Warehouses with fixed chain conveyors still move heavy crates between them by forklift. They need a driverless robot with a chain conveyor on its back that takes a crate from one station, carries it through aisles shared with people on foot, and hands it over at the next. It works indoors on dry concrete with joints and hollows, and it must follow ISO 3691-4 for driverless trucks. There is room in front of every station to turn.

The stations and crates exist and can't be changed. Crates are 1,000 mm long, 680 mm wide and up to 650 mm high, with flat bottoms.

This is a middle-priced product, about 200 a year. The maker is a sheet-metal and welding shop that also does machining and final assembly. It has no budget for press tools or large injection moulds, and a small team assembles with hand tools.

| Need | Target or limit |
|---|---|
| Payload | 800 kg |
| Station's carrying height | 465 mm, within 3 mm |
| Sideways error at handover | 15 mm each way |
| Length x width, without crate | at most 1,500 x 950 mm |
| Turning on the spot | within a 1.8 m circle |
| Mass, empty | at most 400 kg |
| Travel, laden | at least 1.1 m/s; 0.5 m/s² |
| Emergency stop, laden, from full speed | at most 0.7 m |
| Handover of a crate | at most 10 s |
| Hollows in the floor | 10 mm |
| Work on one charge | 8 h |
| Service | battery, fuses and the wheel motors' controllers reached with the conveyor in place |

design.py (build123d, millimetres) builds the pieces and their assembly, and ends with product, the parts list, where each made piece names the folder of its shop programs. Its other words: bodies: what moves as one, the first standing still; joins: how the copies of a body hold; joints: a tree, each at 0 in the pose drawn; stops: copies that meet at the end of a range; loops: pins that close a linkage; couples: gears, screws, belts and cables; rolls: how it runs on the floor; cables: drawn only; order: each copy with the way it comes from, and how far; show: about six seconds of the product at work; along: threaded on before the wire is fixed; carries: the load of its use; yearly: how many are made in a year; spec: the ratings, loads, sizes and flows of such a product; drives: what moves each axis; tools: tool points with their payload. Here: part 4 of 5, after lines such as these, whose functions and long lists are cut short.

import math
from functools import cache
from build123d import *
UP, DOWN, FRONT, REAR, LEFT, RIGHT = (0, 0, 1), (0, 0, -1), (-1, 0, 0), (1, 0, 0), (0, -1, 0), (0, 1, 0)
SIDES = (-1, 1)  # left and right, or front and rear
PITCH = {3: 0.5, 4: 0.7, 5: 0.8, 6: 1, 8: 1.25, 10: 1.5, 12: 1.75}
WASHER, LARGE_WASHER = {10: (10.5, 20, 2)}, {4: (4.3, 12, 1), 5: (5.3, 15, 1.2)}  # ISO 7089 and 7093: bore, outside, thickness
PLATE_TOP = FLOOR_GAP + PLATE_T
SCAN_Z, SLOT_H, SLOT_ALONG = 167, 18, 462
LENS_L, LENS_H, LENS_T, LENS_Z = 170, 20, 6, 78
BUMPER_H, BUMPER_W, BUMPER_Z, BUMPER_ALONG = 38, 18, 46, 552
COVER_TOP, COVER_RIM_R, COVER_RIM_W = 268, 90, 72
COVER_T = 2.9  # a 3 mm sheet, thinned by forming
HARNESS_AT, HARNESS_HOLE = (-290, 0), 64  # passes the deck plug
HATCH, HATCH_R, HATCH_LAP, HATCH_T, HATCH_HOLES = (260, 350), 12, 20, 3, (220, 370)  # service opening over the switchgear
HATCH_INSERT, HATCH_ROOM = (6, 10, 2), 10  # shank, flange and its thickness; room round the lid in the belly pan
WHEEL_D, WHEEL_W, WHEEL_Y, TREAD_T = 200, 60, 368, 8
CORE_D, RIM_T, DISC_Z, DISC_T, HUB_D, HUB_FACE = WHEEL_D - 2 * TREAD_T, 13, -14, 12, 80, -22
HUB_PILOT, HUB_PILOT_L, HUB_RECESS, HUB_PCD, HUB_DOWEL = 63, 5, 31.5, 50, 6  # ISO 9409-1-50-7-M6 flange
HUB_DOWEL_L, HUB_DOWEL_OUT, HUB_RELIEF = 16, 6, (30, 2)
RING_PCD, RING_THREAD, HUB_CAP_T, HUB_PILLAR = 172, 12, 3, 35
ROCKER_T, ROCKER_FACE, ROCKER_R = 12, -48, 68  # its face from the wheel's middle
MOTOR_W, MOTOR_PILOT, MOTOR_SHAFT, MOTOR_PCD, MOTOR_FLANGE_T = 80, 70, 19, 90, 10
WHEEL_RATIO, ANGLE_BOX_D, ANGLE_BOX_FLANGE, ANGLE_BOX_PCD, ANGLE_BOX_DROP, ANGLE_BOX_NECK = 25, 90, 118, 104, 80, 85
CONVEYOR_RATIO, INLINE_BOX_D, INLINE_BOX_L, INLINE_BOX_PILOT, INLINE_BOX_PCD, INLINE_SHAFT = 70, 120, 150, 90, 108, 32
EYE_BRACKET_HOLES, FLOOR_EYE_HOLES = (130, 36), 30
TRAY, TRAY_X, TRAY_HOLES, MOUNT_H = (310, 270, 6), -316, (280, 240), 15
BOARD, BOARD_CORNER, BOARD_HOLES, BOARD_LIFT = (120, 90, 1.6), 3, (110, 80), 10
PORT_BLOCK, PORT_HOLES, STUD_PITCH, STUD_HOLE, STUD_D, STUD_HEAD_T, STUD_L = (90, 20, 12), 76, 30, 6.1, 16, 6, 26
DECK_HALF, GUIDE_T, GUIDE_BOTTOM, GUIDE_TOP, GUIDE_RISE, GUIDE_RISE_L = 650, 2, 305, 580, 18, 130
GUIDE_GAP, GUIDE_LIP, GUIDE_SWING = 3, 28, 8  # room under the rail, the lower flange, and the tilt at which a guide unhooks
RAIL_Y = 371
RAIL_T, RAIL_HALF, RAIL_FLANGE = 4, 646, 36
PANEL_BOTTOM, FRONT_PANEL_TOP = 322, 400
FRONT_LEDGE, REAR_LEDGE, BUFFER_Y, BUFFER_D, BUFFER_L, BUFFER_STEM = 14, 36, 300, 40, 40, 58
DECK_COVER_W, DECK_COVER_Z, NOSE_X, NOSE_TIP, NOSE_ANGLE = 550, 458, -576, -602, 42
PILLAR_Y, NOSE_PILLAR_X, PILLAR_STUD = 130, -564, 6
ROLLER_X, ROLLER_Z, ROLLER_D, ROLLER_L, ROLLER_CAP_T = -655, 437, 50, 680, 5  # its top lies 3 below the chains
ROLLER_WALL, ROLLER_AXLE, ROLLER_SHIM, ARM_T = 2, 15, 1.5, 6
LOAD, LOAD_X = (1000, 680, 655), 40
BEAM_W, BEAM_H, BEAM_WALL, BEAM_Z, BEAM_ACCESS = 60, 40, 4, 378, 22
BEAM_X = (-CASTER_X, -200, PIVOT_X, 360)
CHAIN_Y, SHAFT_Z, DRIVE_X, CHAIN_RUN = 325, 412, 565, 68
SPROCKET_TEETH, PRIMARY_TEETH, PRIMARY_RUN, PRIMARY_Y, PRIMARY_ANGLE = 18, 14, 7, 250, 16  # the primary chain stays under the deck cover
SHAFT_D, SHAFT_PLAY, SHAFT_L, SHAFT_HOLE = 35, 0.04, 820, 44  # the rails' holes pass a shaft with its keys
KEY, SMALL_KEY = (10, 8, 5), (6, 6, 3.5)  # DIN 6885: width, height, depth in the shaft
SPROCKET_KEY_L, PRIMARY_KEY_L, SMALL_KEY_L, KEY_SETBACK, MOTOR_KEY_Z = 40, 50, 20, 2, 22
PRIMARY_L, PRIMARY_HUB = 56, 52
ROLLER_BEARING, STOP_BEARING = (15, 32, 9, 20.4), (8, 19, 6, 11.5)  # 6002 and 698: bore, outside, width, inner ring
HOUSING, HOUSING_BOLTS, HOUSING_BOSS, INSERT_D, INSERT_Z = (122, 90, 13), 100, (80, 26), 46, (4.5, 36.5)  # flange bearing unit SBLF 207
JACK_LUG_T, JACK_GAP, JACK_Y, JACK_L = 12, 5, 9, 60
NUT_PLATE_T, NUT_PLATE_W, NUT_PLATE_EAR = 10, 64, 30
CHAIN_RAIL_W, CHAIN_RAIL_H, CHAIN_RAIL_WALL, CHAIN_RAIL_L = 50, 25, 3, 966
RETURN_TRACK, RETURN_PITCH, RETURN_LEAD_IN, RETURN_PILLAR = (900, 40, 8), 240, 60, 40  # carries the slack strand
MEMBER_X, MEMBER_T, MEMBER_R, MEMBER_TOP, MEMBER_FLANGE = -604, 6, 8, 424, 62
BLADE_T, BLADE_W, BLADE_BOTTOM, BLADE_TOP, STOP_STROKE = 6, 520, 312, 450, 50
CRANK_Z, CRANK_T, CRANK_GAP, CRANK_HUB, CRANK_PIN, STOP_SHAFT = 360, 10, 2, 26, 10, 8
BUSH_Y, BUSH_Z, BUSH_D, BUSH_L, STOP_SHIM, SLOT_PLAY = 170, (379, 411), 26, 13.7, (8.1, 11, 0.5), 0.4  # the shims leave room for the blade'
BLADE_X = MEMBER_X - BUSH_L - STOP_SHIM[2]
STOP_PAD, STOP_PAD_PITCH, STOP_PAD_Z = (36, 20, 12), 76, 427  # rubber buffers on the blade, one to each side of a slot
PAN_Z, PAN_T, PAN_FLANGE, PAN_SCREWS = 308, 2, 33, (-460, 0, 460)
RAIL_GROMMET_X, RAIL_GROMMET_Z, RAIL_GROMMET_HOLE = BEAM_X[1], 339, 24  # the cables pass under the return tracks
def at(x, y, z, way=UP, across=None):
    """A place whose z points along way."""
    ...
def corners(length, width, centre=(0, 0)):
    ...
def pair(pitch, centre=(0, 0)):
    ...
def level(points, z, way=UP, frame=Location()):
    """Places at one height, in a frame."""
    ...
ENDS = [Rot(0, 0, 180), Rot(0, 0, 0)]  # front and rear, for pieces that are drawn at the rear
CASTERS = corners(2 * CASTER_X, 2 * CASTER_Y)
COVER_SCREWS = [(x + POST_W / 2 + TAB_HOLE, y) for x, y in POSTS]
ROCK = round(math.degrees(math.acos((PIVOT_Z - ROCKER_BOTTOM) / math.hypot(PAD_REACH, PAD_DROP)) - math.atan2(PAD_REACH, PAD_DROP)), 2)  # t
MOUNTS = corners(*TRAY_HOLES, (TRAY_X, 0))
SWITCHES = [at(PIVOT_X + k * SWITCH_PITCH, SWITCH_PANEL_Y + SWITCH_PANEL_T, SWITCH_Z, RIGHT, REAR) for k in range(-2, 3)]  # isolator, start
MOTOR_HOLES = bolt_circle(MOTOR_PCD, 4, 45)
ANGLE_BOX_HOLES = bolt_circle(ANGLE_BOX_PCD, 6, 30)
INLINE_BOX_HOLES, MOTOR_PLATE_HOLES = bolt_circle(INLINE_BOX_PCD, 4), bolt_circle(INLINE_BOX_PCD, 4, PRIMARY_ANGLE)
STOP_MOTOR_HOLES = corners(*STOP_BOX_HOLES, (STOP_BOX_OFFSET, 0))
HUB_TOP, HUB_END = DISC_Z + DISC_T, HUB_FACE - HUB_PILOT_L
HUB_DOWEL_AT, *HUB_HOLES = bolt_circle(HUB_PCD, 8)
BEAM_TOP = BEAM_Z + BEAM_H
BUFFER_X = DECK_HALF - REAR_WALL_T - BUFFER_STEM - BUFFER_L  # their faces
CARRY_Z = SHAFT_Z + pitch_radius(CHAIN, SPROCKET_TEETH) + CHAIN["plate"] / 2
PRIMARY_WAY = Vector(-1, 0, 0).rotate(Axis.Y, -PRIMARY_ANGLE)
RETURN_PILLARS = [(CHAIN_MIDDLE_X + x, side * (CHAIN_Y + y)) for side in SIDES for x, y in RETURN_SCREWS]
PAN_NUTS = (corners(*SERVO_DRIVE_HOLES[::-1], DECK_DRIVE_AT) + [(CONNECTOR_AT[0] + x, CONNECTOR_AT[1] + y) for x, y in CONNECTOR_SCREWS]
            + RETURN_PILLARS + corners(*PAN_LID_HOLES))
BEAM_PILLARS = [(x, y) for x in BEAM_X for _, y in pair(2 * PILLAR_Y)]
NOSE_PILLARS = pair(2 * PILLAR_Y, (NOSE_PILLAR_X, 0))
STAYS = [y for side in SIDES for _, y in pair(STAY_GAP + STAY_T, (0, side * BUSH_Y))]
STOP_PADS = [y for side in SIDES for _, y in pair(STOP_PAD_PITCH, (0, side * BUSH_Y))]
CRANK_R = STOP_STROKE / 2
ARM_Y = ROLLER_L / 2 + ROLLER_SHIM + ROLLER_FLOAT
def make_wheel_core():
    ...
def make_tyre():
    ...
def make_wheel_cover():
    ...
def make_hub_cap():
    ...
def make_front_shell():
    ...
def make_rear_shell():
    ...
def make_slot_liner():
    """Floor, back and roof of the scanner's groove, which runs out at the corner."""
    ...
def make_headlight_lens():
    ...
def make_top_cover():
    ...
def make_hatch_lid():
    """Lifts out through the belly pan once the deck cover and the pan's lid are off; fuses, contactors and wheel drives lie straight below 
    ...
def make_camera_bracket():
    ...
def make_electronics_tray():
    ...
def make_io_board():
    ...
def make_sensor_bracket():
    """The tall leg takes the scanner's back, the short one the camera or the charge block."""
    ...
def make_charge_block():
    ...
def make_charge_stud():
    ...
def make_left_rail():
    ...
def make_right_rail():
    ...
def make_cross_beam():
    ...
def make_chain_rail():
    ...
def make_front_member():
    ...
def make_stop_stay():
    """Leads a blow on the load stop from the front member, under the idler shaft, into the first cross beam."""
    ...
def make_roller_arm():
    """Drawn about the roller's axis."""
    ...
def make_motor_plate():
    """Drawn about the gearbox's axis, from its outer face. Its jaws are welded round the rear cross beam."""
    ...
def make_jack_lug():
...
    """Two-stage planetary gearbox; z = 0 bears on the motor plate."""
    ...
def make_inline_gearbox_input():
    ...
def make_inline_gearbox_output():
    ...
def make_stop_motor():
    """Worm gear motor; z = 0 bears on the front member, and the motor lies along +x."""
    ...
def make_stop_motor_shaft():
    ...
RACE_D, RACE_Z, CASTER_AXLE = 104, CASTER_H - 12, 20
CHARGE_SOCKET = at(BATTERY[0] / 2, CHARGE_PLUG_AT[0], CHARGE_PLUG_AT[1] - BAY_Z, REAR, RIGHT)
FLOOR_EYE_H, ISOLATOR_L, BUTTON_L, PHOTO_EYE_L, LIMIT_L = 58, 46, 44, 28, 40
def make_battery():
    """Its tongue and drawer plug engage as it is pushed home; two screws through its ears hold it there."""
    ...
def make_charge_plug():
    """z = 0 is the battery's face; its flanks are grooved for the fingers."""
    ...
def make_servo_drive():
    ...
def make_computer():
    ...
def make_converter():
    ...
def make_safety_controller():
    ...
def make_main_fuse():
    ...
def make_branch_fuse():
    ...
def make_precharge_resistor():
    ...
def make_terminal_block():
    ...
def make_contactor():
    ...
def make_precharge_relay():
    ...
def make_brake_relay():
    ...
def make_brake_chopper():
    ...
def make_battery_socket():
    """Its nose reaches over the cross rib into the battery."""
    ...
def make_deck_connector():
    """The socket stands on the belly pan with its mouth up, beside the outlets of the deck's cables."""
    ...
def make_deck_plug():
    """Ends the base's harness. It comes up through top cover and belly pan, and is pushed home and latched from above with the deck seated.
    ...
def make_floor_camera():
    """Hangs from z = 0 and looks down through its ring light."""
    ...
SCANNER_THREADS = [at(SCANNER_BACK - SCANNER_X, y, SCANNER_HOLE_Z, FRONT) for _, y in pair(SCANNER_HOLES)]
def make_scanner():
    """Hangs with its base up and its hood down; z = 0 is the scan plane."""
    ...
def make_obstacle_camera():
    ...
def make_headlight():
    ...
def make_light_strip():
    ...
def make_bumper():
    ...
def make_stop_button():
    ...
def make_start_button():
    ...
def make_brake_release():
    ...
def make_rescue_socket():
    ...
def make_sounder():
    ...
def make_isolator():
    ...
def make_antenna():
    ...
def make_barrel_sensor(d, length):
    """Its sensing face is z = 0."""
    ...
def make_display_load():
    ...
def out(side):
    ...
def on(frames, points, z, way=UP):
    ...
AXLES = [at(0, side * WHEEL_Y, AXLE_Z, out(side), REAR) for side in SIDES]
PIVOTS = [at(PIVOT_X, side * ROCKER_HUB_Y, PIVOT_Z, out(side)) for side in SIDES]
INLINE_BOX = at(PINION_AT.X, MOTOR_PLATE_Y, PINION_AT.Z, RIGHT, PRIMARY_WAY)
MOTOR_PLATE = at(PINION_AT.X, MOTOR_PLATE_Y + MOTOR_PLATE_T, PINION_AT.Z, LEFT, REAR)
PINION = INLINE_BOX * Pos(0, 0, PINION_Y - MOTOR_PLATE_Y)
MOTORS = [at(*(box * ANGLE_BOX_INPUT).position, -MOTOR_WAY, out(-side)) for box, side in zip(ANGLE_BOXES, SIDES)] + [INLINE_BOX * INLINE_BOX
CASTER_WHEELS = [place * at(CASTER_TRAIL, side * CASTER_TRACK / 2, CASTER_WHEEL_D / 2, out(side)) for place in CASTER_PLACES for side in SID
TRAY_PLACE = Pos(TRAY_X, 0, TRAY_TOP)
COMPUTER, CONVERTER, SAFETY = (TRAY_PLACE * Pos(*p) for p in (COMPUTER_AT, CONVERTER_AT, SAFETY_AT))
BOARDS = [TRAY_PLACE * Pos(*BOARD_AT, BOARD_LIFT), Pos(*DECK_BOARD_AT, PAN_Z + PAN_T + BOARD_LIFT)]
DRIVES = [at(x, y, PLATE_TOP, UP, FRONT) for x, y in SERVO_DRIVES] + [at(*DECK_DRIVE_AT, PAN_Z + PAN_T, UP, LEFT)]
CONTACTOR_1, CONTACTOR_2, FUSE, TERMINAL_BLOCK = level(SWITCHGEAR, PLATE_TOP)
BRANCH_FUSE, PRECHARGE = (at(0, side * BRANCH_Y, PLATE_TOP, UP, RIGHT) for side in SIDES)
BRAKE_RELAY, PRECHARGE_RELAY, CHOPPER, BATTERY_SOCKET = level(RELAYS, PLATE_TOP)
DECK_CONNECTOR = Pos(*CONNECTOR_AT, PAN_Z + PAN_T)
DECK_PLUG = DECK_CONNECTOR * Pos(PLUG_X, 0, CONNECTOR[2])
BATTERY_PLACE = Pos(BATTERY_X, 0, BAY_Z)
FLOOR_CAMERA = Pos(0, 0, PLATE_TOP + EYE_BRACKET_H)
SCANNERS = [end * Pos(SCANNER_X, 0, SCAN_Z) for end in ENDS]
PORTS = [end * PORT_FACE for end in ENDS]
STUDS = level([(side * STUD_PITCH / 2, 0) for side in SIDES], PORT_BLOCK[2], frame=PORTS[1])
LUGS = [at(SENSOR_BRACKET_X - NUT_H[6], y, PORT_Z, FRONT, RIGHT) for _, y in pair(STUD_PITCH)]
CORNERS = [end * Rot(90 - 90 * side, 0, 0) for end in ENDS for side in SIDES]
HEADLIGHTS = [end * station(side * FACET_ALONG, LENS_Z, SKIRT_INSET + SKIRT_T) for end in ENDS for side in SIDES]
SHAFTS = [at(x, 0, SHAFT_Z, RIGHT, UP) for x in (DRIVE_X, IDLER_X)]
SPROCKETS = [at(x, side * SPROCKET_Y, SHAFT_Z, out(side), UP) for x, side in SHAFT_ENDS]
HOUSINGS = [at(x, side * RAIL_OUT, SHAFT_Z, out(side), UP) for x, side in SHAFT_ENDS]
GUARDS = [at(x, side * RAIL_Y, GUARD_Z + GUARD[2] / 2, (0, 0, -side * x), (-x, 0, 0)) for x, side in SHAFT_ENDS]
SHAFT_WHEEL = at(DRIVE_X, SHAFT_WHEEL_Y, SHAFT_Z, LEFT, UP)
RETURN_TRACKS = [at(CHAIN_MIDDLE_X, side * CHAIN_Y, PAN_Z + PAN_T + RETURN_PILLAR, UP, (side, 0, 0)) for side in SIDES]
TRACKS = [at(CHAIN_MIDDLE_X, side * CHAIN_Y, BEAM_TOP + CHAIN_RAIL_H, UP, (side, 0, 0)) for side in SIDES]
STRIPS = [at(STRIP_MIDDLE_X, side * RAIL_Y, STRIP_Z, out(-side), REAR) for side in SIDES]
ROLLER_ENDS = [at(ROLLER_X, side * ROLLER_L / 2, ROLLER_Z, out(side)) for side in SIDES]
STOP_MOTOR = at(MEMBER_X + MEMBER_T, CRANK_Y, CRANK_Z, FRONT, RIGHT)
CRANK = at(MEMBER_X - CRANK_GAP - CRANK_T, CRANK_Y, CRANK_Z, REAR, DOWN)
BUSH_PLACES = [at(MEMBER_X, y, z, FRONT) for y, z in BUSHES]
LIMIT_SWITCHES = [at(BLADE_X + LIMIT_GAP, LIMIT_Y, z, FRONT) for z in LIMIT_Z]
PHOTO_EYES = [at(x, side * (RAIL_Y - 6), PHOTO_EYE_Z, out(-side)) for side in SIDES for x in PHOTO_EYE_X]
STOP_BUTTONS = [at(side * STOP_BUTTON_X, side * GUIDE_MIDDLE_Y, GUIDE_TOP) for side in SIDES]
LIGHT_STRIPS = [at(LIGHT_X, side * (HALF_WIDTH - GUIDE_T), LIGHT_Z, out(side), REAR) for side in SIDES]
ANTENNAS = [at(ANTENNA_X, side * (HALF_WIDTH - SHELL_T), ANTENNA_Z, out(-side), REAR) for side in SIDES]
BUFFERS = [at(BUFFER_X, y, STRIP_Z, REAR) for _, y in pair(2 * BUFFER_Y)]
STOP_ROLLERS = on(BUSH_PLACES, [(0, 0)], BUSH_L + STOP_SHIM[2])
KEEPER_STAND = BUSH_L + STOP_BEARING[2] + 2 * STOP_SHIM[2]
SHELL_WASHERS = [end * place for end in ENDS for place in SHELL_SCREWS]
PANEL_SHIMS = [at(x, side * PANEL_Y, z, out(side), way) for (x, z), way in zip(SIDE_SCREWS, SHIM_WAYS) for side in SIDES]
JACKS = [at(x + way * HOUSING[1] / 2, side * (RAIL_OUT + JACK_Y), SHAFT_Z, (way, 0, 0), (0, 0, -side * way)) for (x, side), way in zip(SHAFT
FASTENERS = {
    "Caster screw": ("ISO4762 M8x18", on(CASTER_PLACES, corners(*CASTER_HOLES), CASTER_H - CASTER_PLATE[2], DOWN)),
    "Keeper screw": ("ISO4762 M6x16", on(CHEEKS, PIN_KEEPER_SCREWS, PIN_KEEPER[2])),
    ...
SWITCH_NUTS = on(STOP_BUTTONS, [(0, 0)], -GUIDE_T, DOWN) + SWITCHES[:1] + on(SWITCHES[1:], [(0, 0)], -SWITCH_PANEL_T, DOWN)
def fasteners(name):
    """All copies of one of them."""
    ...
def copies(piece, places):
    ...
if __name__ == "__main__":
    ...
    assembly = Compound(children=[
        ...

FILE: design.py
        *copies(make_angle_gearbox_input(), MOTORS[:2]),  # Wheel gearbox input
        *copies(make_angle_gearbox_output(), on(AXLES, [(0, 0)], ROCKER_FACE)),  # Wheel gearbox output
        *copies(make_motor_stator(), MOTORS),  # Motor stator
        *copies(make_motor_rotor(), MOTORS),  # Motor rotor
        *copies(make_key(SMALL_KEY, SMALL_KEY_L), on(MOTORS, [(MOTOR_SHAFT / 2 - SMALL_KEY[2], 0)], MOTOR_KEY_Z)),  # Motor key
        *copies(make_motor_brake(), MOTORS),  # Motor brake
        *copies(make_motor_encoder(), MOTORS),  # Motor encoder
        *copies(make_wheel_core(), AXLES),  # Wheel core
        *copies(make_dowel(HUB_DOWEL, HUB_DOWEL_L), on(AXLES, [HUB_DOWEL_AT], HUB_FACE - HUB_DOWEL_OUT)),  # Wheel dowel
        *copies(make_tyre(), AXLES),  # Tyre
        *copies(make_wheel_cover(), on(AXLES, [(0, 0)], WHEEL_W / 2)),  # Wheel cover
        *copies(make_pillar(6, HUB_PILLAR, 10), on(AXLES, [(0, 0)], HUB_TOP)),  # Hub pillar
        *copies(make_hub_cap(), on(AXLES, [(0, 0)], HUB_TOP + HUB_PILLAR)),  # Hub cap

        BATTERY_PLACE * make_battery(),  # Battery-1
        BATTERY_SOCKET * make_battery_socket(),  # Battery socket-1
        Pos(0, 0, PLATE_TOP) * make_camera_bracket(),  # Camera bracket-1
        FLOOR_CAMERA * make_floor_camera(),  # Floor camera-1
        *copies(make_servo_drive(), DRIVES),  # Servo drive
        *copies(make_contactor(), [CONTACTOR_1, CONTACTOR_2]),  # Contactor
        FUSE * make_main_fuse(),  # Main fuse-1
        BRANCH_FUSE * make_branch_fuse(),  # Branch fuse-1
        PRECHARGE * make_precharge_resistor(),  # Precharge resistor-1
        PRECHARGE_RELAY * make_precharge_relay(),  # Precharge relay-1
        BRAKE_RELAY * make_brake_relay(),  # Brake relay-1
        CHOPPER * make_brake_chopper(),  # Brake chopper-1
        TERMINAL_BLOCK * make_terminal_block(),  # Terminal block-1
        *copies(make_rubber_mount(20, MOUNT_H, 6, 9), level(MOUNTS, PLATE_TOP)),  # Rubber mount
        TRAY_PLACE * make_electronics_tray(),  # Electronics tray-1
        COMPUTER * make_computer(),  # Computer-1
        CONVERTER * make_converter(),  # Converter-1
        SAFETY * make_safety_controller(),  # Safety controller-1
        *copies(make_pillar(3, BOARD_LIFT, 6), on(BOARDS[:1], corners(*BOARD_HOLES), -BOARD_LIFT)),  # Board pillar
        *copies(make_io_board(), BOARDS),  # IO board
        *copies(make_sensor_bracket(), ENDS),  # Sensor bracket
        *copies(make_scanner(), SCANNERS),  # Laser scanner
        PORTS[0] * make_obstacle_camera(),  # Obstacle camera-1
        PORTS[1] * make_charge_block(),  # Charge block-1
        *copies(make_charge_stud(), STUDS),  # Charge stud
        *copies(make_ring_lug(), LUGS),  # Charge lug
        BATTERY_PLACE * CHARGE_SOCKET * make_charge_plug(),  # Charge plug-1

        *copies(make_headlight(), HEADLIGHTS),  # Headlight
        *copies(make_headlight_lens(), [Pos(0, 0, LENS_Z) * corner for corner in CORNERS]),  # Headlight lens
        *copies(make_bumper(), [Pos(0, 0, BUMPER_Z) * end for end in ENDS]),  # Bumper
        ENDS[0] * make_front_shell(),  # Front shell-1
        ENDS[1] * make_rear_shell(),  # Rear shell-1
        *copies(make_slot_liner(), [Pos(0, 0, SCAN_Z) * corner for corner in CORNERS]),  # Slot liner
        *copies(make_antenna(), ANTENNAS),  # Antenna
        *copies(make_ring(*LARGE_WASHER[4]), SHELL_WASHERS),  # Shell washer
        SWITCHES[0] * make_isolator(),  # Isolator-1
        SWITCHES[1] * make_start_button(),  # Start button-1
        SWITCHES[2] * make_sounder(),  # Sounder-1
        SWITCHES[3] * make_brake_release(),  # Brake release-1
        SWITCHES[4] * make_rescue_socket(),  # Rescue socket-1
        Location() * make_top_cover(),  # Top cover-1
        *copies(make_ring(*LARGE_WASHER[5]), level(COVER_SCREWS, COVER_TOP)),  # Top cover washer
        Pos(*HARNESS_AT, COVER_TOP - COVER_T) * make_grommet(HARNESS_HOLE, COVER_T),  # Cover grommet-1
        *copies(make_flanged_insert(), level(corners(*HATCH_HOLES), COVER_TOP - COVER_T)),  # Hatch insert
        Pos(0, 0, COVER_TOP) * make_hatch_lid(),  # Hatch lid-1

        Location() * make_left_rail(),  # Left rail-1
        Location() * make_right_rail(),  # Right rail-1
        *copies(make_cross_beam(), [Pos(x, 0, BEAM_Z + BEAM_H / 2) for x in BEAM_X]),  # Cross beam
        *copies(make_chain_rail(), on(TRACKS, [(0, 0)], -CHAIN_RAIL_H / 2)),  # Chain rail
        Location() * make_front_member(),  # Front member-1
        *copies(make_stop_stay(), [at(0, y, 0, LEFT, REAR) for y in STAYS]),  # Stop stay
        *copies(make_roller_arm(), [at(ROLLER_X, side * (ARM_Y + ARM_T / 2), ROLLER_Z, LEFT, REAR) for side in SIDES]),  # Roller arm
        MOTOR_PLATE * make_motor_plate(),  # Motor plate-1
        *copies(make_jack_lug(), on(JACKS, [(0, -JACK_Y)], JACK_GAP)),  # Jack lug
        *copies(make_chain_track(), TRACKS),  # Chain track
        INLINE_BOX * make_inline_gearbox(),  # Conveyor gearbox-1
        MOTORS[2] * make_inline_gearbox_input(),  # Conveyor gearbox input-1
        INLINE_BOX * make_inline_gearbox_output(),  # Conveyor gearbox output-1
        PINION * Pos(INLINE_SHAFT / 2 - KEY[2], 0, PRIMARY_L / 2) * make_key(KEY, PRIMARY_KEY_L),  # Pinion key-1
        PINION * make_motor_pinion(),  # Motor pinion-1
        SHAFTS[0] * make_drive_shaft(),  # Drive shaft-1
        SHAFTS[1] * make_idler_shaft(),  # Idler shaft-1
        *copies(make_key(KEY, SPROCKET_KEY_L), [shaft * Pos(SHAFT_D / 2 - KEY[2], 0, z) for shaft in SHAFTS for _, z in shaft_keys(False)]),  # Sprocket key
        SHAFTS[0] * Pos(SHAFT_D / 2 - KEY[2], 0, shaft_keys(True)[-1][1]) * make_key(KEY, PRIMARY_KEY_L),  # Wheel key-1
        SHAFT_WHEEL * make_shaft_wheel(),  # Shaft wheel-1
        *copies(make_chain_sprocket(), SPROCKETS),  # Chain sprocket
        *copies(make_bearing_housing(), HOUSINGS),  # Bearing housing
        *copies(make_bearing_insert(), HOUSINGS),  # Shaft bearing inner
        *copies(make_nut_plate(), on(HOUSINGS, [(0, 0)], -RAIL_T - NUT_PLATE_T)),  # Nut plate
        *copies(make_nip_guard(), GUARDS),  # Nip guard
        at(DRIVE_X, PRIMARY_Y, SHAFT_Z, RIGHT, PRIMARY_WAY) * make_primary_chain(),  # Primary chain-1
        *copies(make_conveyor_chain(), [at(DRIVE_X, side * CHAIN_Y, SHAFT_Z, RIGHT, FRONT) for side in SIDES]),  # Conveyor chain

        STOP_MOTOR * make_stop_motor(),  # Stop motor-1
        STOP_MOTOR * make_stop_motor_shaft(),  # Stop motor shaft-1
        CRANK * make_stop_crank(),  # Stop crank-1
        CRANK * at(CRANK_R, 0, CRANK_T, DOWN) * make_dowel(CRANK_PIN, 2 * CRANK_T),  # Crank pin-1
        at(BLADE_X - BLADE_T, 0, CRANK_Z, REAR, RIGHT) * make_stop_blade(),  # Stop blade-1
        *copies(make_stop_pad(), [at(BLADE_X, y, STOP_PAD_Z, REAR, RIGHT) for y in STOP_PADS]),  # Stop pad
        *copies(make_stop_bush(), BUSH_PLACES),  # Stop bush
        *copies(make_inner_ring(STOP_BEARING), STOP_ROLLERS),  # Stop roller inner
        *copies(make_outer_ring(STOP_BEARING), STOP_ROLLERS),  # Stop roller outer
        *copies(make_ring(*STOP_SHIM), on(STOP_ROLLERS, [(0, 0)], -STOP_SHIM[2]) + on(STOP_ROLLERS, [(0, 0)], STOP_BEARING[2])),  # Stop shim
        *copies(make_blade_keeper(), [at(MEMBER_X - KEEPER_STAND, side * BUSH_Y, sum(BUSH_Z) / 2, FRONT, RIGHT) for side in SIDES]),  # Blade keeper
        *copies(make_keeper_plate(), [at(MEMBER_X + MEMBER_T, side * BUSH_Y, sum(BUSH_Z) / 2, REAR, RIGHT) for side in SIDES]),  # Keeper plate
        *copies(make_barrel_sensor(8, LIMIT_L), LIMIT_SWITCHES),  # Limit switch
        at(ROLLER_X, 0, ROLLER_Z, RIGHT) * make_roller_tube(),  # Roller tube-1
        at(ROLLER_X, 0, ROLLER_Z, RIGHT) * make_roller_axle(),  # Roller axle-1
        *copies(make_roller_cap(), ROLLER_ENDS),  # Roller cap
        *copies(make_inner_ring(ROLLER_BEARING), on(ROLLER_ENDS, [(0, 0)], -ROLLER_BEARING[2])),  # Roller bearing inner
        *copies(make_outer_ring(ROLLER_BEARING), on(ROLLER_ENDS, [(0, 0)], -ROLLER_BEARING[2])),  # Roller bearing outer
        *copies(make_ring(ROLLER_AXLE + 0.1, 21, ROLLER_SHIM), ROLLER_ENDS),  # Roller shim

        Location() * make_belly_pan(),  # Belly pan-1
        Pos(0, 0, PAN_Z + PAN_T) * make_pan_lid(),  # Pan lid-1
        *copies(make_ring(3, 4.2, PAN_T + BOARD_LIFT), on(BOARDS[1:], corners(*BOARD_HOLES), -BOARD_LIFT - PAN_T)),  # Pan standoff
        DECK_CONNECTOR * make_deck_connector(),  # Deck connector-1
        DECK_PLUG * make_deck_plug(),  # Deck plug-1
        Pos(*HARNESS_AT, PAN_Z) * make_split_grommet(),  # Pan grommet-1
        *copies(make_pillar(4, RETURN_PILLAR, PILLAR_STUD), level(RETURN_PILLARS, PAN_Z + PAN_T)),  # Return pillar
        *copies(make_return_track(), RETURN_TRACKS),  # Return track
        *copies(make_grommet(RAIL_GROMMET_HOLE, RAIL_T), [at(RAIL_GROMMET_X, side * RAIL_Y, RAIL_GROMMET_Z, out(side)) for side in SIDES]),  # Rail grommet
        Location() * make_front_panel(),  # Front panel-1
        Location() * make_rear_wall(),  # Rear wall-1
        *copies(make_slotted_shim(), PANEL_SHIMS),  # Panel shim
        *copies(make_rubber_mount(BUFFER_D, BUFFER_L, 8), BUFFERS),  # Load buffer
        *copies(make_buffer_stem(), on(BUFFERS, [(0, 0)], BUFFER_L)),  # Buffer stem
        *copies(make_guide_strip(), STRIPS),  # Guide strip
        *copies(make_barrel_sensor(12, PHOTO_EYE_L), PHOTO_EYES),  # Load sensor
        Location() * make_left_guide(),  # Left guide-1
        Location() * make_right_guide(),  # Right guide-1
        *copies(make_light_strip(), LIGHT_STRIPS),  # Light strip
        *copies(make_stop_button(), STOP_BUTTONS),  # Stop button
        *copies(make_nut(22, 4, 25), SWITCH_NUTS),  # Switch nut
        *copies(make_pillar(4, DECK_COVER_Z - BEAM_TOP, PILLAR_STUD), level(BEAM_PILLARS, BEAM_TOP)),  # Cover pillar
        *copies(make_pillar(4, DECK_COVER_Z - PANEL_BOTTOM - MEMBER_T, PILLAR_STUD), level(NOSE_PILLARS, PANEL_BOTTOM + MEMBER_T)),  # Nose pillar
        Location() * make_deck_cover(),  # Deck cover-1
        Pos(LOAD_X, 0, CARRY_Z) * make_display_load(),  # Display load-1

        *fasteners("Caster screw"),  # Caster screw
        *fasteners("Keeper screw"),  # Keeper screw
        *fasteners("Wheel house screw"),  # Wheel house screw
        *fasteners("Gearbox screw"),  # Gearbox screw
        *fasteners("Conveyor gearbox screw"),  # Conveyor gearbox screw
        *fasteners("Motor screw"),  # Motor screw
        *fasteners("Wheel screw"),  # Wheel screw
        *fasteners("Hub cap screw"),  # Hub cap screw
        *fasteners("Wheel cover screw"),  # Wheel cover screw
        *fasteners("Camera screw"),  # Camera screw
        *fasteners("Camera bracket screw"),  # Camera bracket screw
        *fasteners("Drive screw"),  # Drive screw
        *fasteners("Switchgear screw"),  # Switchgear screw
        *fasteners("Tray screw"),  # Tray screw
        *fasteners("Unit screw"),  # Unit screw
        *fasteners("Board screw"),  # Board screw
        *fasteners("Battery screw"),  # Battery screw
        *fasteners("Scanner screw"),  # Scanner screw
        *fasteners("Port screw"),  # Port screw
        *fasteners("Sensor bracket screw"),  # Sensor bracket screw
        *fasteners("Shell screw"),  # Shell screw
        *fasteners("Top cover screw"),  # Top cover screw
        *fasteners("Hatch screw"),  # Hatch screw
        *fasteners("Deck bolt"),  # Deck bolt
        *fasteners("Track screw"),  # Track screw
        *fasteners("Return track screw"),  # Return track screw
        *fasteners("Connector screw"),  # Connector screw
        *fasteners("Sprocket set screw"),  # Sprocket set screw
        *fasteners("Bearing set screw"),  # Bearing set screw
        *fasteners("Housing washer"),  # Housing washer
        *fasteners("Housing screw"),  # Housing screw
        *fasteners("Jack screw"),  # Jack screw
        *fasteners("Jack nut"),  # Jack nut
        *fasteners("Stop motor screw"),  # Stop motor screw
        *fasteners("Crank set screw"),  # Crank set screw
        *fasteners("Bush screw"),  # Bush screw
        *fasteners("Roller screw"),  # Roller screw
        *fasteners("Panel screw"),  # Panel screw
        *fasteners("Buffer screw"),  # Buffer screw
        *fasteners("Strip screw"),  # Strip screw
        *fasteners("Guide screw"),  # Guide screw
        *fasteners("Guide hook screw"),  # Guide hook screw
        *fasteners("Deck cover screw"),  # Deck cover screw
        *fasteners("Stud nut"),  # Stud nut
        *fasteners("Limit switch nut"),  # Limit switch nut
        *fasteners("Load sensor nut"),  # Load sensor nut
        *fasteners("Panel nut"),  # Panel nut
        *fasteners("Pan nut"),  # Pan nut
    ])


# ---------------------------------------------------------------- product

ORANGE, BLACK, PALE, WHITE = "#e8501e", "#1c1c1e", "#c4c2c8", "#f2f2f0"
S235, S355, DC01, C45 = "mild steel S235", "structural steel S355", "steel DC01", "steel C45"

MADE = {  # material and finish: pieces
    (S355, f"{BLACK} paint"): ["Base plate", "Long rib", "Cross rib", "Side rib", "Pivot cheek", "Rocker arm", "Rocker hub", "Caster shoe"],
    (S235, f"{BLACK} paint"): ["Skirt", "Rear skirt", "Battery rail", "Sensor seat", "Caster seat", "Deck post", "Pivot post", "Post cap", "Cover tab", "Switch panel"],
    (S235, "#232a36 paint"): ["Left rail", "Right rail", "Cross beam", "Chain rail", "Front member", "Roller arm", "Jack lug"],
    (S355, "#232a36 paint"): ["Motor plate", "Stop stay", "Nut plate", "Nip guard"],
    (S355, "blackened steel"): ["Blade keeper", "Keeper plate"],
    (S235, "zinc steel"): ["Pin keeper", "Roller tube", "Stop crank"],
    ("wear steel 450 HB", f"{WHITE} paint"): ["Stop blade"],
    (DC01, "zinc steel"): ["Camera bracket"],
    (DC01, f"{BLACK} paint"): ["Sensor bracket", "Wheel house", "Belly pan", "Pan lid"],
    (DC01, f"{ORANGE} paint"): ["Left guide", "Right guide"],
    (DC01, f"{PALE} paint"): ["Front panel"],
    (S235, f"{PALE} paint"): ["Rear wall"],
    (DC01, f"{WHITE} paint"): ["Deck cover"],
    (C45, "blackened steel"): ["Chain sprocket", "Shaft wheel", "Motor pinion"],
    ("hardened shaft steel", "steel"): ["Pivot pin", "Roller axle"],
    ("alloy steel 42CrMo4", "steel"): ["Drive shaft", "Idler shaft"],  # bought quenched and tempered, 650 MPa yield
    ("cast iron", f"{BLACK} paint"): ["Wheel core"],
    ("aluminium 5052-H32", "aluminium"): ["Electronics tray"],
    ("aluminium 6061-T6", "aluminium"): ["Buffer stem"],
    ("aluminium 5052-H32", f"{BLACK} paint"): ["Hub cap"],
    ("phosphor bronze", "bronze"): ["Stop bush"],
    ("copper", "nickel"): ["Charge stud"],
    ("TPU", "#2a2c32 plastic"): ["Tyre"],
    ("rubber NBR", "black rubber"): ["Travel pad", "Stop pad"],
    ("ABS", f"{ORANGE} plastic"): ["Front shell", "Rear shell", "Slot liner"],
    ("ABS", f"{BLACK} plastic"): ["Top cover", "Hatch lid"],
    ("acetal (POM)", "#33363f plastic"): ["Wheel cover"],
    ("acetal (POM)", f"{BLACK} plastic"): ["Roller cap", "Charge block"],
    ("acrylic", "#e4e6ff plastic"): ["Headlight lens"],
    ("HDPE", f"{WHITE} plastic"): ["Guide strip"],
    ("HDPE", f"{BLACK} plastic"): ["Chain track", "Return track"],
    ("FR4", "green plastic"): ["IO board"],
}


def point(place, x=0, y=0, z=0):
    return [round(v, 3) for v in (place * Pos(x, y, z)).position]


def facing(place, sign=1):
    return [round(sign * v, 5) for v in place.z_axis.direction]


def threads(d, depth, places, male=False, pitch=None):
    return [{"male": male, "d": d, "pitch": pitch or PITCH[d], "from": point(place), "to": point(place, z=-depth)} for place in places]


def bought(name, grams, finish, material=None, *tapped_holes):
    entry = {"bought": name, "grams": grams, "finish": finish}
    return entry | ({"material": material} if material else {}) | ({"threads": sum(tapped_holes, [])} if tapped_holes else {})


def pillar(d, length, stud, grams):
    return bought(f"hexagon spacer M{d} x {length}, male-female", grams, "zinc steel", "steel",
                  threads(d, stud, [Location()], True), threads(d, min(length - 2, 2.5 * d), [at(0, 0, length)]))


MOTOR = "brushless servo motor 48 V 750 W, 2.39 Nm 3000 rpm, with 24 V spring brake 4 Nm and two-channel 1000-line safety encoder, IP65"
ANGLE_BOX = f"right-angle planetary gearbox {WHEEL_RATIO}:1, flange output, 150 Nm, 5 kN radial"
INLINE_BOX_NAME = f"planetary gearbox {CONVEYOR_RATIO}:1, 250 Nm, 6.5 kN radial"
STOP_GEARMOTOR = "self-locking worm gear motor 24 V 15 W, 30 rpm, 2 Nm"
CASTER = "twin-wheel swivel caster 100 mm, 600 kg, crowned polyurethane wheels"
FLANGE_BEARING = "self-aligning two-bolt flange bearing unit SBLF 207, 35 bore, sealed"
HYBRID_CONNECTOR = "keyed hybrid connector, latching plug and surface socket, 2 x 40 A and 18 x 10 A"
BOUGHT = {
    "Caster plate": bought(CASTER, 1300, "zinc steel"),
    "Caster fork": bought(CASTER, 1300, "zinc steel"),
    "Caster wheel": bought(CASTER, 800, "#2a2c32 plastic"),
    "Pivot bush": bought("oil-filled sintered bronze flanged bush 25 x 32 x 25", 62, "bronze", "sintered bronze"),
    "Wheel dowel": {"bought": f"ISO2338 {HUB_DOWEL}x{HUB_DOWEL_L}"},
    "Wheel gearbox": bought(ANGLE_BOX, 4300, "dark grey paint", None, threads(6, 10, level(ANGLE_BOX_HOLES, 0)), threads(6, 14, level(MOTOR_HOLES, 0, DOWN, ANGLE_BOX_INPUT))),
    "Wheel gearbox input": bought(ANGLE_BOX, 400, "steel"),
    "Wheel gearbox output": bought(ANGLE_BOX, 2100, "steel", None, threads(6, 14, level(HUB_HOLES, HUB_FACE - ROCKER_FACE))),
    "Conveyor gearbox": bought(INLINE_BOX_NAME, 4600, "dark grey paint", None, threads(8, 18, level(INLINE_BOX_HOLES, 0)), threads(6, 14, level(MOTOR_HOLES, 0, DOWN, INLINE_BOX_INPUT))),
    "Conveyor gearbox input": bought(INLINE_BOX_NAME, 350, "steel"),
    "Conveyor gearbox output": bought(INLINE_BOX_NAME, 3200, "steel"),
    "Motor stator": bought(MOTOR, 1950, "black paint"),
    "Motor rotor": bought(MOTOR, 1000, "steel"),
    "Motor brake": bought(MOTOR, 700, "zinc steel"),
    "Motor encoder": bought(MOTOR, 120, "black plastic"),
    "Stop motor": bought(STOP_GEARMOTOR, 340, "zinc steel", None, threads(4, 9, level(STOP_MOTOR_HOLES, 0))),
    "Stop motor shaft": bought(STOP_GEARMOTOR, 50, "steel"),
    "Conveyor chain": bought("roller chain ISO 606 10B-2, straight plates, 154 links", 4850, "blackened steel"),
    "Primary chain": bought("roller chain ISO 606 10B-2, straight plates, 28 links", 880, "blackened steel"),
    "Sprocket key": bought(f"parallel key DIN 6885 A 10x8x{SPROCKET_KEY_L}", 24, "steel", "steel"),
    "Wheel key": bought(f"parallel key DIN 6885 A 10x8x{PRIMARY_KEY_L}", 30, "steel", "steel"),
    "Pinion key": bought(f"parallel key DIN 6885 A 10x8x{PRIMARY_KEY_L}", 30, "steel", "steel"),
    "Motor key": bought(f"parallel key DIN 6885 A 6x6x{SMALL_KEY_L}", 5, "steel", "steel"),
    "Bearing housing": bought(FLANGE_BEARING, 620, "dark grey paint"),
    "Shaft bearing inner": bought(FLANGE_BEARING, 200, "steel", None, threads(6, (INSERT_D - SHAFT_D) / 2, insert_screws(INSERT_D / 2))),
    "Stop roller inner": {"bought": "BEARING 698"},
    "Stop roller outer": {"bought": "BEARING 698"},
    "Stop shim": bought(f"shim ring 8 x 11 x {STOP_SHIM[2]}", 0.17, "steel", "steel"),
    "Roller bearing inner": {"bought": "BEARING 6002"},
    "Roller bearing outer": {"bought": "BEARING 6002"},
    "Roller shim": bought("support washer DIN 988 15x21x1.5", 2, "steel", "steel"),
    "Shell washer": bought("large washer ISO 7093 M4", 1, "zinc steel", "steel"),
    "Top cover washer": bought("large washer ISO 7093 M5", 1.5, "zinc steel", "steel"),
    "Hatch insert": bought("flanged press-in insert M4 for plastics, knurled", 2, "brass", "brass", threads(4, COVER_T + HATCH_INSERT[2], [at(0, 0, COVER_T)])),
    "Panel shim": bought("slotted shim 20 x 20 x 1.5 for M5, picked from 0.5 to 2.5", 4, "zinc steel", "steel"),
    "Charge lug": bought("cranked ring terminal M6 for 6 mm2", 4, "nickel", "copper"),
    "Crank pin": {"bought": "ISO2338 10x20"},
    "Pan standoff": {"bought": "STANDOFF M3x12"},
    "Hub pillar": pillar(6, HUB_PILLAR, 10, 22),
    "Board pillar": pillar(3, BOARD_LIFT, 6, 2),
    "Cover pillar": pillar(4, DECK_COVER_Z - BEAM_TOP, PILLAR_STUD, 13),
    "Return pillar": pillar(4, RETURN_PILLAR, PILLAR_STUD, 13),
    "Nose pillar": pillar(4, DECK_COVER_Z - PANEL_BOTTOM - MEMBER_T, PILLAR_STUD, 43),
    "Rubber mount": bought("anti-vibration mount 20 x 15, M6 male-female", 14, "black rubber", None, threads(6, 9, [Location()], True), threads(6, 8, [at(0, 0, MOUNT_H)])),
    "Load buffer": bought("rubber buffer 40 x 40, M8 female", 70, "black rubber", None, threads(8, 10, [at(0, 0, BUFFER_L)])),
    "Cover grommet": bought(f"cable grommet for a {HARNESS_HOLE} mm hole in 3 mm", 10, "black rubber", "rubber"),
    "Pan grommet": bought(f"split membrane grommet, four cables, for a {HARNESS_HOLE} mm hole in 2 mm", 12, "black rubber", "rubber"),
    "Rail grommet": bought("cable grommet for a 24 mm hole in 4 mm", 4, "black rubber", "rubber"),
    "Battery": bought("lithium iron phosphate battery pack 51.2 V 54 Ah 60 A, with protection (BMS), thermistors, and a switched charge port fused at 40 A", 30000, "dark grey paint"),
    "Battery socket": bought("floating drawer connector 125 A, with data contacts", 260, "black plastic"),
    "Charge plug": bought("keyed two-pole battery plug 50 A 80 V", 45, "grey plastic"),
    "Deck connector": bought(HYBRID_CONNECTOR, 200, "black plastic"),
    "Deck plug": bought(HYBRID_CONNECTOR, 100, "black plastic"),
    "Servo drive": bought("servo drive 48 V, 25 A rated, 70 A peak, CAN, two-channel safe torque off, separate 24 V logic supply", 650, "aluminium"),
    "Contactor": bought("DC contactor 100 A, 24 V coil, with mirror contact", 200, "black plastic"),
    "Main fuse": bought("bolt-down fuse 80 A 80 V in its holder", 80, "black plastic"),
    "Branch fuse": bought("blade fuse 10 A 80 V in its holder", 25, "black plastic"),
    "Precharge resistor": bought("aluminium-housed resistor 47 ohm 50 W", 35, "aluminium"),
    "Precharge relay": bought("force-guided relay module, 24 V coil, 80 V 2 A, with 3 A fuse", 70, "black plastic"),
    "Brake relay": bought("two-channel safe brake relay module 24 V, 2 x 1 A, force-guided, with release input", 110, "yellow plastic"),
    "Brake chopper": bought("brake chopper 60 V with 2.2 ohm resistor, 2 kJ a stop", 320, "aluminium"),
    "Terminal block": bought("two-pole fused distribution block 125 A, four outgoing ways, each with a 30 A 80 V fuse", 240, "grey plastic"),
    "Computer": bought("fanless navigation computer 24 V 25 W, with radio, CAN and inertial unit", 800, "dark grey paint"),
    "Converter": bought("DC-DC converter 48 V to 24 V 240 W, current-limited", 550, "aluminium"),
    "Safety controller": bought("two-channel safety controller 24 V 8 W, with speed and direction monitor for two encoders", 520, "yellow plastic"),
    "Floor camera": bought("floor-code camera with ring light 24 V 4 W", 190, "black plastic", None, threads(4, 8, level(pair(FLOOR_EYE_HOLES), 0))),
    "Laser scanner": bought("safety laser scanner 24 V 4 W, with switched fields", 670, "black plastic", None, threads(5, 9, SCANNER_THREADS)),
    "Obstacle camera": bought("depth camera 5 V 2 W", 60, "#3a3d44 plastic", None, threads(4, 11, level([(side * PORT_HOLES / 2, 0) for side in SIDES], 0, DOWN))),
    "Headlight": bought("white LED lamp module 24 V 1.5 W, self-adhesive", 25, "white plastic"),
    "Light strip": bought("LED status light bar 24 V 4 W, self-adhesive", 160, "#8c92b4 plastic"),
    "Bumper": bought("rubber safety edge switch 38 x 18, 1100 long, self-adhesive", 600, "black rubber"),
    "Stop button": bought("emergency stop button 22 mm, two normally closed contacts 24 V 3 A, M12 socket", 45, "#c8281e plastic", None, threads(22, 20, [Location()], True, 1)),
    "Start button": bought("push button 22 mm, start and reset, 24 V 3 A", 35, "steel", None, threads(22, 20, [Location()], True, 1)),
    "Brake release": bought("key switch 22 mm, two normally open contacts 24 V 3 A", 50, "steel", None, threads(22, 20, [Location()], True, 1)),
    "Rescue socket": bought("keyed panel socket 22 mm, 24 V 5 A", 30, "black plastic", None, threads(22, 20, [Location()], True, 1)),
    "Sounder": bought("panel sounder 22 mm, 24 V 0.5 W, 90 dB", 25, "black plastic", None, threads(22, 20, [Location()], True, 1)),
    "Isolator": bought("battery isolator switch 100 A 60 V", 130, "#c8281e plastic", None, threads(22, 11, [at(0, 0, 7)], True, 1)),
    "Switch nut": bought("panel nut M22x1", 5, "zinc steel", "steel", threads(22, 4, [at(0, 0, 4)], False, 1)),
    "Antenna": bought("flat WLAN antenna 80 x 20, self-adhesive", 8, "black plastic"),
    "Load sensor": bought("photoelectric sensor M12, 24 V 0.5 W", 18, "black plastic", None, threads(12, PHOTO_EYE_L, [Location()], True, 1)),
    "Limit switch": bought("inductive proximity sensor M8, non-flush, 4 mm range, 24 V 0.3 W", 14, "steel", None, threads(8, LIMIT_L, [Location()], True, 1)),
    "Display load": bought("display box 1000 x 680 x 655", 14000, "#dcdce4 paint") | {"prop": True},
}


def named(name, *numbers):
    return [f"{name}-{n}" for n in numbers]


def share(name, k, each):
    """The k-th set of so many copies of a piece."""
    return named(name, *range(k * each + 1, (k + 1) * each + 1))


def numbered(k, *names):
    return [f"{name}-{k + 1}" for name in names]


HANDS, SHELLS, SKIRTS = ("left", "right"), ("Front shell-1", "Rear shell-1"), ("Skirt-1", "Rear skirt-1")
POST_COPIES, BEAMS = named("Deck post", 1, 2) + named("Pivot post", 1, 2), named("Cross beam", 1, 2, 3, 4)
STAY_COPIES, BLADE_PADS = share("Stop stay", 0, len(STAYS)), share("Stop pad", 0, len(STOP_PADS))
bodies = {"frame": ["Base plate-1"]}
joints, stops, couples, joins, drives = [], [], [], [], []

for k, hand in enumerate(HANDS):
    bodies[f"{hand} rocker"] = (numbered(k, "Rocker arm", "Rocker hub", "Caster shoe", "Wheel gearbox", "Motor stator", "Motor brake", "Motor encoder") + numbered(k + 2, "Caster plate")
                                + share("Pivot bush", k, 2) + share("Caster screw", k + 2, 4) + share("Gearbox screw", k, 6) + share("Motor screw", k, 4))
    bodies[f"{hand} wheel"] = (numbered(k, "Wheel gearbox output", "Wheel core", "Wheel dowel", "Tyre", "Wheel cover", "Hub pillar", "Hub cap", "Hub cap screw")
                               + share("Wheel screw", k, 7) + share("Wheel cover screw", k, 6))
    bodies[f"{hand} rotor"] = numbered(k, "Motor rotor", "Motor key", "Wheel gearbox input")
    joints += [  # the floor sets the rocker: in a dip the wheel drops as the caster rises
        {"name": f"{hand} suspension", "type": "hinge", "on": "frame", "moves": f"{hand} rocker", "at": point(PIVOTS[k]), "axis": RIGHT, "range": [-ROCK, ROCK], "holds_by": "load"},
        {"name": f"{hand} wheel", "type": "hinge", "on": f"{hand} rocker", "moves": f"{hand} wheel", "at": point(AXLES[k]), "axis": LEFT},
        {"name": f"{hand} rotor", "type": "hinge", "on": f"{hand} rocker", "moves": f"{hand} rotor", "at": point(MOTORS[k]), "axis": facing(MOTORS[k])}]
    stops += [{"joint": f"{hand} suspension", "at": end * ROCK, "between": [f"Rocker arm-{k + 1}", f"Travel pad-{k + 2 + end}"]} for end in SIDES]
    couples += [{"follows": f"{hand} rotor", "drive": f"{hand} wheel", "ratio": SIDES[k] * WHEEL_RATIO, "between": numbered(k, "Wheel gearbox input", "Wheel gearbox output"), "unit": True}]
    drives += [{"joint": f"{hand} wheel", "by": numbered(k, "Motor stator", "Motor rotor"), "rated": 54, "peak": 150, "speed": 720, "brake": True}]
    joins += [[*numbered(k, "Rocker hub", "Rocker arm"), "weld"], [*numbered(k, "Caster shoe", "Rocker arm"), "weld"], [*numbered(k, "Caster seat", "Deck post"), "weld"],
              [*numbered(k, "Tyre", "Wheel core"), "overmould"], [*numbered(k, "Wheel dowel", "Wheel core"), "press"],
              [f"Light strip-{k + 1}", f"{hand.title()} guide-1", "glue"], [f"Roller arm-{k + 1}", "Front member-1", "weld"], [f"Roller cap-{k + 1}", "Roller tube-1", "press"],
              [*numbered(k, "Roller bearing outer", "Roller cap"), "press"], [f"Bumper-{k + 1}", SKIRTS[k], "glue"], [f"Antenna-{k + 1}", "Front shell-1", "glue"]]
    joins += [[bush, f"Rocker hub-{k + 1}", "press"] for bush in share("Pivot bush", k, 2)]
    joins += [[member, f"{hand.title()} rail-1", "weld"] for member in BEAMS + ["Front member-1"] + named("Jack lug", k + 1, k + 3)]
    joins += [[f"Chain rail-{k + 1}", beam, "weld"] for beam in BEAMS]

for k, ((x, y), base) in enumerate(zip(CASTERS, ("frame", "frame", "left rocker", "right rocker"))):
    bodies[f"caster fork {k + 1}"], bodies[f"stop roller {k + 1}"] = numbered(k, "Caster fork"), numbered(k, "Stop roller outer")
    joints += [{"name": f"caster swivel {k + 1}", "type": "hinge", "on": base, "moves": f"caster fork {k + 1}", "at": [x, y, RACE_Z], "axis": UP},
               {"name": f"stop roller {k + 1}", "type": "hinge", "on": "frame", "moves": f"stop roller {k + 1}", "at": point(STOP_ROLLERS[k]), "axis": FRONT}]
    joins += [[f"{part}-{k + 1}", POST_COPIES[k], "weld"] for part in ("Post cap", "Cover tab")]
    joins += [[*numbered(k, "Nip guard", "Nut plate"), "weld"], [f"Hatch insert-{k + 1}", "Top cover-1", "press"]]
    joins += [[f"Travel pad-{k + 1}", "Base plate-1", "glue"], [f"Pan standoff-{k + 1}", "Belly pan-1", "press"],
              [f"Slot liner-{k + 1}", SHELLS[k // 2], "glue"], [f"Headlight lens-{k + 1}", SHELLS[k // 2], "glue"], [f"Headlight-{k + 1}", SKIRTS[k // 2], "glue"]]

for k, place in enumerate(CASTER_WHEELS):
    bodies[f"caster wheel {k + 1}"] = numbered(k, "Caster wheel")
    joints += [{"name": f"caster wheel {k + 1}", "type": "hinge", "on": f"caster fork {k // 2 + 1}", "moves": f"caster wheel {k + 1}", "at": point(place), "axis": LEFT}]

# MIG fillet welds, stitched along ribs and skirts
FRAME_PARTS = [*(copy for name in ("Long rib", "Cross rib", "Side rib", "Battery rail", "Sensor seat", "Caster seat", "Pivot post", "Pivot cheek") for copy in named(name, 1, 2)), *SKIRTS]
joins += [[part, "Base plate-1", "weld"] for part in FRAME_PARTS] + [["Motor plate-1", BEAMS[-1], "weld"]]
joins += [[stay, part, "weld"] for stay in STAY_COPIES for part in ("Front member-1", BEAMS[0])] + [["Switch panel-1", "Pivot cheek-2", "weld"]]
joins += [[pad, "Stop blade-1", "glue"] for pad in BLADE_PADS]
joins += [["Crank pin-1", "Stop crank-1", "press"], ["Charge plug-1", "Battery-1", "press"]] + [[nut, "Belly pan-1", "press"] for nut in share("Pan nut", 0, len(PAN_NUTS))]
PANEL_NUTS = {"Front panel-1": range(1, 5), "Rear wall-1": range(5, 11), "Belly pan-1": range(11, 17)}
joins += [[nut, panel, "press"] for panel, numbers in PANEL_NUTS.items() for nut in named("Panel nut", *numbers)]

for k, shaft in enumerate(("drive shaft", "idler shaft")):
    bodies[shaft] = [f"{shaft.capitalize()}-1", *share("Bearing set screw", k, 4)]
    bodies[shaft] += [copy for name in ("Chain sprocket", "Sprocket key", "Sprocket set screw", "Shaft bearing inner") for copy in share(name, k, 2)]
bodies["drive shaft"] += ["Shaft wheel-1", "Wheel key-1", "Sprocket set screw-5"]
bodies["pinion"] = ["Conveyor gearbox output-1", "Motor pinion-1", "Pinion key-1", "Sprocket set screw-6"]
bodies["conveyor rotor"] = ["Motor rotor-3", "Motor key-3", "Conveyor gearbox input-1"]
bodies["roller"] = ["Roller tube-1"] + named("Roller cap", 1, 2) + named("Roller bearing outer", 1, 2)
bodies["stop crank"] = ["Stop motor shaft-1", "Stop crank-1", "Crank pin-1", "Crank set screw-1"]
bodies["stop blade"] = ["Stop blade-1", *BLADE_PADS]
bodies["load"] = ["Display load-1"]
LOAD_HOME = BUFFER_X - LOAD_X - LOAD[0] / 2  # how far the load is from the buffers
LOAD_OUT = LOAD_X + LOAD[0] / 2 - ROLLER_X + ROLLER_D / 2  # clear of the roller, on the station's conveyor
joints += [
    {"name": "conveyor", "type": "hinge", "on": "frame", "moves": "drive shaft", "at": point(SHAFTS[0]), "axis": LEFT},
    {"name": "idler", "type": "hinge", "on": "frame", "moves": "idler shaft", "at": point(SHAFTS[1]), "axis": LEFT},
    {"name": "pinion", "type": "hinge", "on": "frame", "moves": "pinion", "at": point(PINION), "axis": LEFT},
    {"name": "conveyor rotor", "type": "hinge", "on": "frame", "moves": "conveyor rotor", "at": point(MOTORS[2]), "axis": LEFT},
    {"name": "roller", "type": "hinge", "on": "frame", "moves": "roller", "at": [ROLLER_X, 0, ROLLER_Z], "axis": LEFT},
    {"name": "stop crank", "type": "hinge", "on": "frame", "moves": "stop crank", "at": point(CRANK), "axis": REAR, "range": [0, 180], "holds_by": ["Stop motor-1", "Stop motor shaft-1"]},
    {"name": "load stop", "type": "slide", "on": "frame", "moves": "stop blade", "at": [BLADE_X, 0, BUSH_Z[0]], "axis": UP, "range": [0, STOP_STROKE]},
    {"name": "load", "type": "slide", "on": "frame", "moves": "load", "at": [LOAD_X, 0, CARRY_Z], "axis": FRONT, "range": [-LOAD_HOME, LOAD_OUT], "lifts_off": True, "comes_out": True}]
stops += [{"joint": "load stop", "at": 0, "between": ["Stop blade-1", "Stop roller outer-2"]}, {"joint": "load stop", "at": STOP_STROKE, "between": ["Stop blade-1", "Stop roller outer-1"]},
          {"joint": "load", "at": -LOAD_HOME, "between": ["Display load-1", "Load buffer-1"]}]
couples += [
    {"follows": "idler", "drive": "conveyor", "between": ["Chain sprocket-3", "Chain sprocket-1"], "belt": "Conveyor chain-1"},
    {"follows": "idler", "drive": "conveyor", "between": ["Chain sprocket-4", "Chain sprocket-2"], "belt": "Conveyor chain-2"},
    {"follows": "pinion", "drive": "conveyor", "between": ["Motor pinion-1", "Shaft wheel-1"], "belt": "Primary chain-1"},
    {"follows": "conveyor rotor", "drive": "pinion", "ratio": CONVEYOR_RATIO, "between": ["Conveyor gearbox input-1", "Conveyor gearbox output-1"], "unit": True}]
# The servo drives limit each peak to what the gearbox bears: the conveyor's 200 Nm press 104 MPa on the pinion's key, and pull 5.6 kN
# on the primary chain, an eighth of what breaks it. At the rated torque its joints bear 27 MPa.
# The stop's worm holds the blade wherever it stands; the chains take the load back from the blade before it is lowered.
# If the chains drive 800 kg into the raised blade at 0.2 m/s, its pads give 4 mm and pass on 12 kN: 470 MPa in the blade, 120 in member and stays.
drives += [{"joint": "conveyor", "by": ["Motor stator-3", "Motor rotor-3"], "rated": 128, "peak": 200, "speed": 250, "brake": True},
           {"joint": "stop crank", "by": ["Stop motor-1", "Stop motor shaft-1"], "rated": 2, "peak": 4, "speed": 180, "brake": False}]


def put(parts, way=UP, travel=40):
    return {"put": [parts] if isinstance(parts, str) else parts, "from": list(way), "travel": travel}


def group(name, steps, way=UP, travel=60):
    return [{"group": name, "steps": steps}, put(f"@{name}", way, travel)]


def fit(name, numbers=None):
    """Steps that drive in the named screws or nuts, one step for each direction."""
    part, places = FASTENERS[name]
    length = int(part.split("x")[1]) if "x" in part else 0
    ways = {}
    for n in numbers or range(1, len(places) + 1):
        ways.setdefault(tuple(facing(places[n - 1])), []).append(f"{name}-{n}")
    return [put(some, way, length + 2 if length > 1 else 4 if part.startswith("CLINCH") else 24) for way, some in ways.items()]


def fit_from_aside(name, n, travel, aside):
    """A screw or nut that is brought to its axis from one side."""
    return {"put": [f"{name}-{n}"], "path": [facing(FASTENERS[name][1][n - 1], travel), [round(v, 1) for v in aside]]}


def fit_share(name, k, each):
    return fit(name, range(k * each + 1, (k + 1) * each + 1))


def motor_steps(k):
    motor = [{"put": numbered(k, "Motor stator", "Motor rotor", "Motor brake", "Motor encoder")}, put(numbered(k, "Motor key"), MOTORS[k].x_axis.direction, 10)]
    return [*group(f"motor {k + 1}", motor, facing(MOTORS[k], -1), 40), *fit_share("Motor screw", k, 4)]


def caster_steps(k):
    return [put(numbered(k, "Caster plate", "Caster fork") + share("Caster wheel", k, 2), DOWN, 130), *fit_share("Caster screw", k, 4)]


def drive_unit(k):
    way, inward = out(SIDES[k]), out(-SIDES[k])
    wheel = [{"put": numbered(k, "Wheel core")}, {"put": numbered(k, "Tyre"), "in_place": "poured"},  # the tread is injected round the blasted and primed core
             put(numbered(k, "Wheel dowel"), inward, 20)]
    rocker = group(f"{HANDS[k]} drive unit", [
        {"put": numbered(k, "Rocker arm")}, put(numbered(k, "Rocker hub"), way, 60), put(numbered(k, "Caster shoe"), inward),
        put(f"Pivot bush-{2 * k + 1}", inward, 25), put(f"Pivot bush-{2 * k + 2}", way, 25), *caster_steps(k + 2),
        put(numbered(k, "Wheel gearbox", "Wheel gearbox input", "Wheel gearbox output"), inward, 50), *fit_share("Gearbox screw", k, 6), *motor_steps(k),
        *group(f"{HANDS[k]} wheel", wheel, way, 70), *fit_share("Wheel screw", k, 7), put(numbered(k, "Hub pillar"), way), put(numbered(k, "Hub cap"), way),
        *fit("Hub cap screw", [k + 1]), put(numbered(k, "Wheel cover"), way), *fit_share("Wheel cover screw", k, 6)], UP, 380)
    return [*rocker, put(numbered(k, "Pivot pin"), way, 180), put(numbered(k, "Pin keeper"), UP, 30), *fit_share("Keeper screw", k, 2)]


def sensor_unit(k):
    way = (SIDES[k], 0, 0)
    contacts = [{"put": ["Charge block-1"]}, put(named("Charge stud", 1, 2), REAR, 30), *fit("Stud nut", [1, 2]), put(named("Charge lug", 1, 2), FRONT, 12), *fit("Stud nut", [3, 4])]
    return group(f"sensor unit {k + 1}", [
        {"put": numbered(k, "Sensor bracket")}, *(group("charge contacts", contacts, REAR, 25) if k else [put("Obstacle camera-1", way)]), *fit_share("Port screw", k, 2),
        put(numbered(k, "Laser scanner"), way), *fit_share("Scanner screw", k, 2)], UP, 170)


def shell_unit(k):
    antennas = [] if k else [put("Antenna-1", RIGHT, 10), put("Antenna-2", LEFT, 10)]
    steps = [{"put": [SHELLS[k]]}, put(share("Slot liner", k, 2), (-SIDES[k], 0, 0), 60), put(share("Headlight lens", k, 2), DOWN, 20), *antennas]
    return group(f"shell {k + 1}", steps, (SIDES[k], 0, 0), 600)


def shaft_unit(k):
    """The keyed shaft is pushed in through one rail, the nut plates and its sprockets; a bearing unit then goes on each end.
    Each sprocket is lined up with its chain rail by a straightedge before its set screw is tightened."""
    keys, wheels = share("Sprocket key", k, 2) + ["Wheel key-1"] * (k == 0), share("Chain sprocket", k, 2) + ["Shaft wheel-1"] * (k == 0)
    steps = [put(wheels, UP, 230)]
    for n in (2 * k, 2 * k + 1):
        steps += group(f"nut plate {n + 1}", [{"put": numbered(n, "Nut plate")}, put(numbered(n, "Nip guard"))], UP, 240)
    steps += group(f"shaft {k + 1}", [{"put": [("Drive shaft-1", "Idler shaft-1")[k]]}, put(keys, UP, 10)], RIGHT, SHAFT_L)
    steps += fit("Sprocket set screw", [2 * k + 1, 2 * k + 2] + [5] * (k == 0))
    steps += [put(numbered(n, "Bearing housing", "Shaft bearing inner"), out(side)) for n, side in enumerate(SIDES, 2 * k)]
    steps += fit_share("Housing washer", k, 4) + fit_share("Housing screw", k, 4)
    return steps + [fit_from_aside("Bearing set screw", n + 1, 8, (0, 40 * SIDES[n // 2 % 2], 0)) for n in range(4 * k, 4 * k + 4)]


def guide_unit(k):
    """The guide is offered tilted, raised onto its three screw heads, and swung in over the rail."""
    side, name = SIDES[k], f"{HANDS[k]} guide"
    steps = [{"put": [f"{name.capitalize()}-1"]}, put(numbered(k, "Light strip"), out(-side), 50), put(numbered(k, "Stop button"), UP, 60), put(numbered(k, "Switch nut"), DOWN, 60)]
    swing = {"at": [0, side * (RAIL_Y + RAIL_FLANGE), GUIDE_BOTTOM + GUIDE_T], "axis": [-side, 0, 0], "angle": GUIDE_SWING}
    return [{"group": name, "steps": steps}, {"put": [f"@{name}"], "turn": swing, "path": [[0, 0, -7], [0, side * 60, 0]]}]


def each(function, count):
    return [step for k in range(count) for step in function(k)]


ROLLER_STEPS = [{"put": ["Roller tube-1"]}, *each(lambda k: [put(numbered(k, "Roller cap"), out(SIDES[k]), 25), put(numbered(k, "Roller bearing inner", "Roller bearing outer"), out(SIDES[k]), 12)], 2),
                put("Roller axle-1", RIGHT, 700), put("Roller shim-1", LEFT, 6), put("Roller shim-2", RIGHT, 6)]
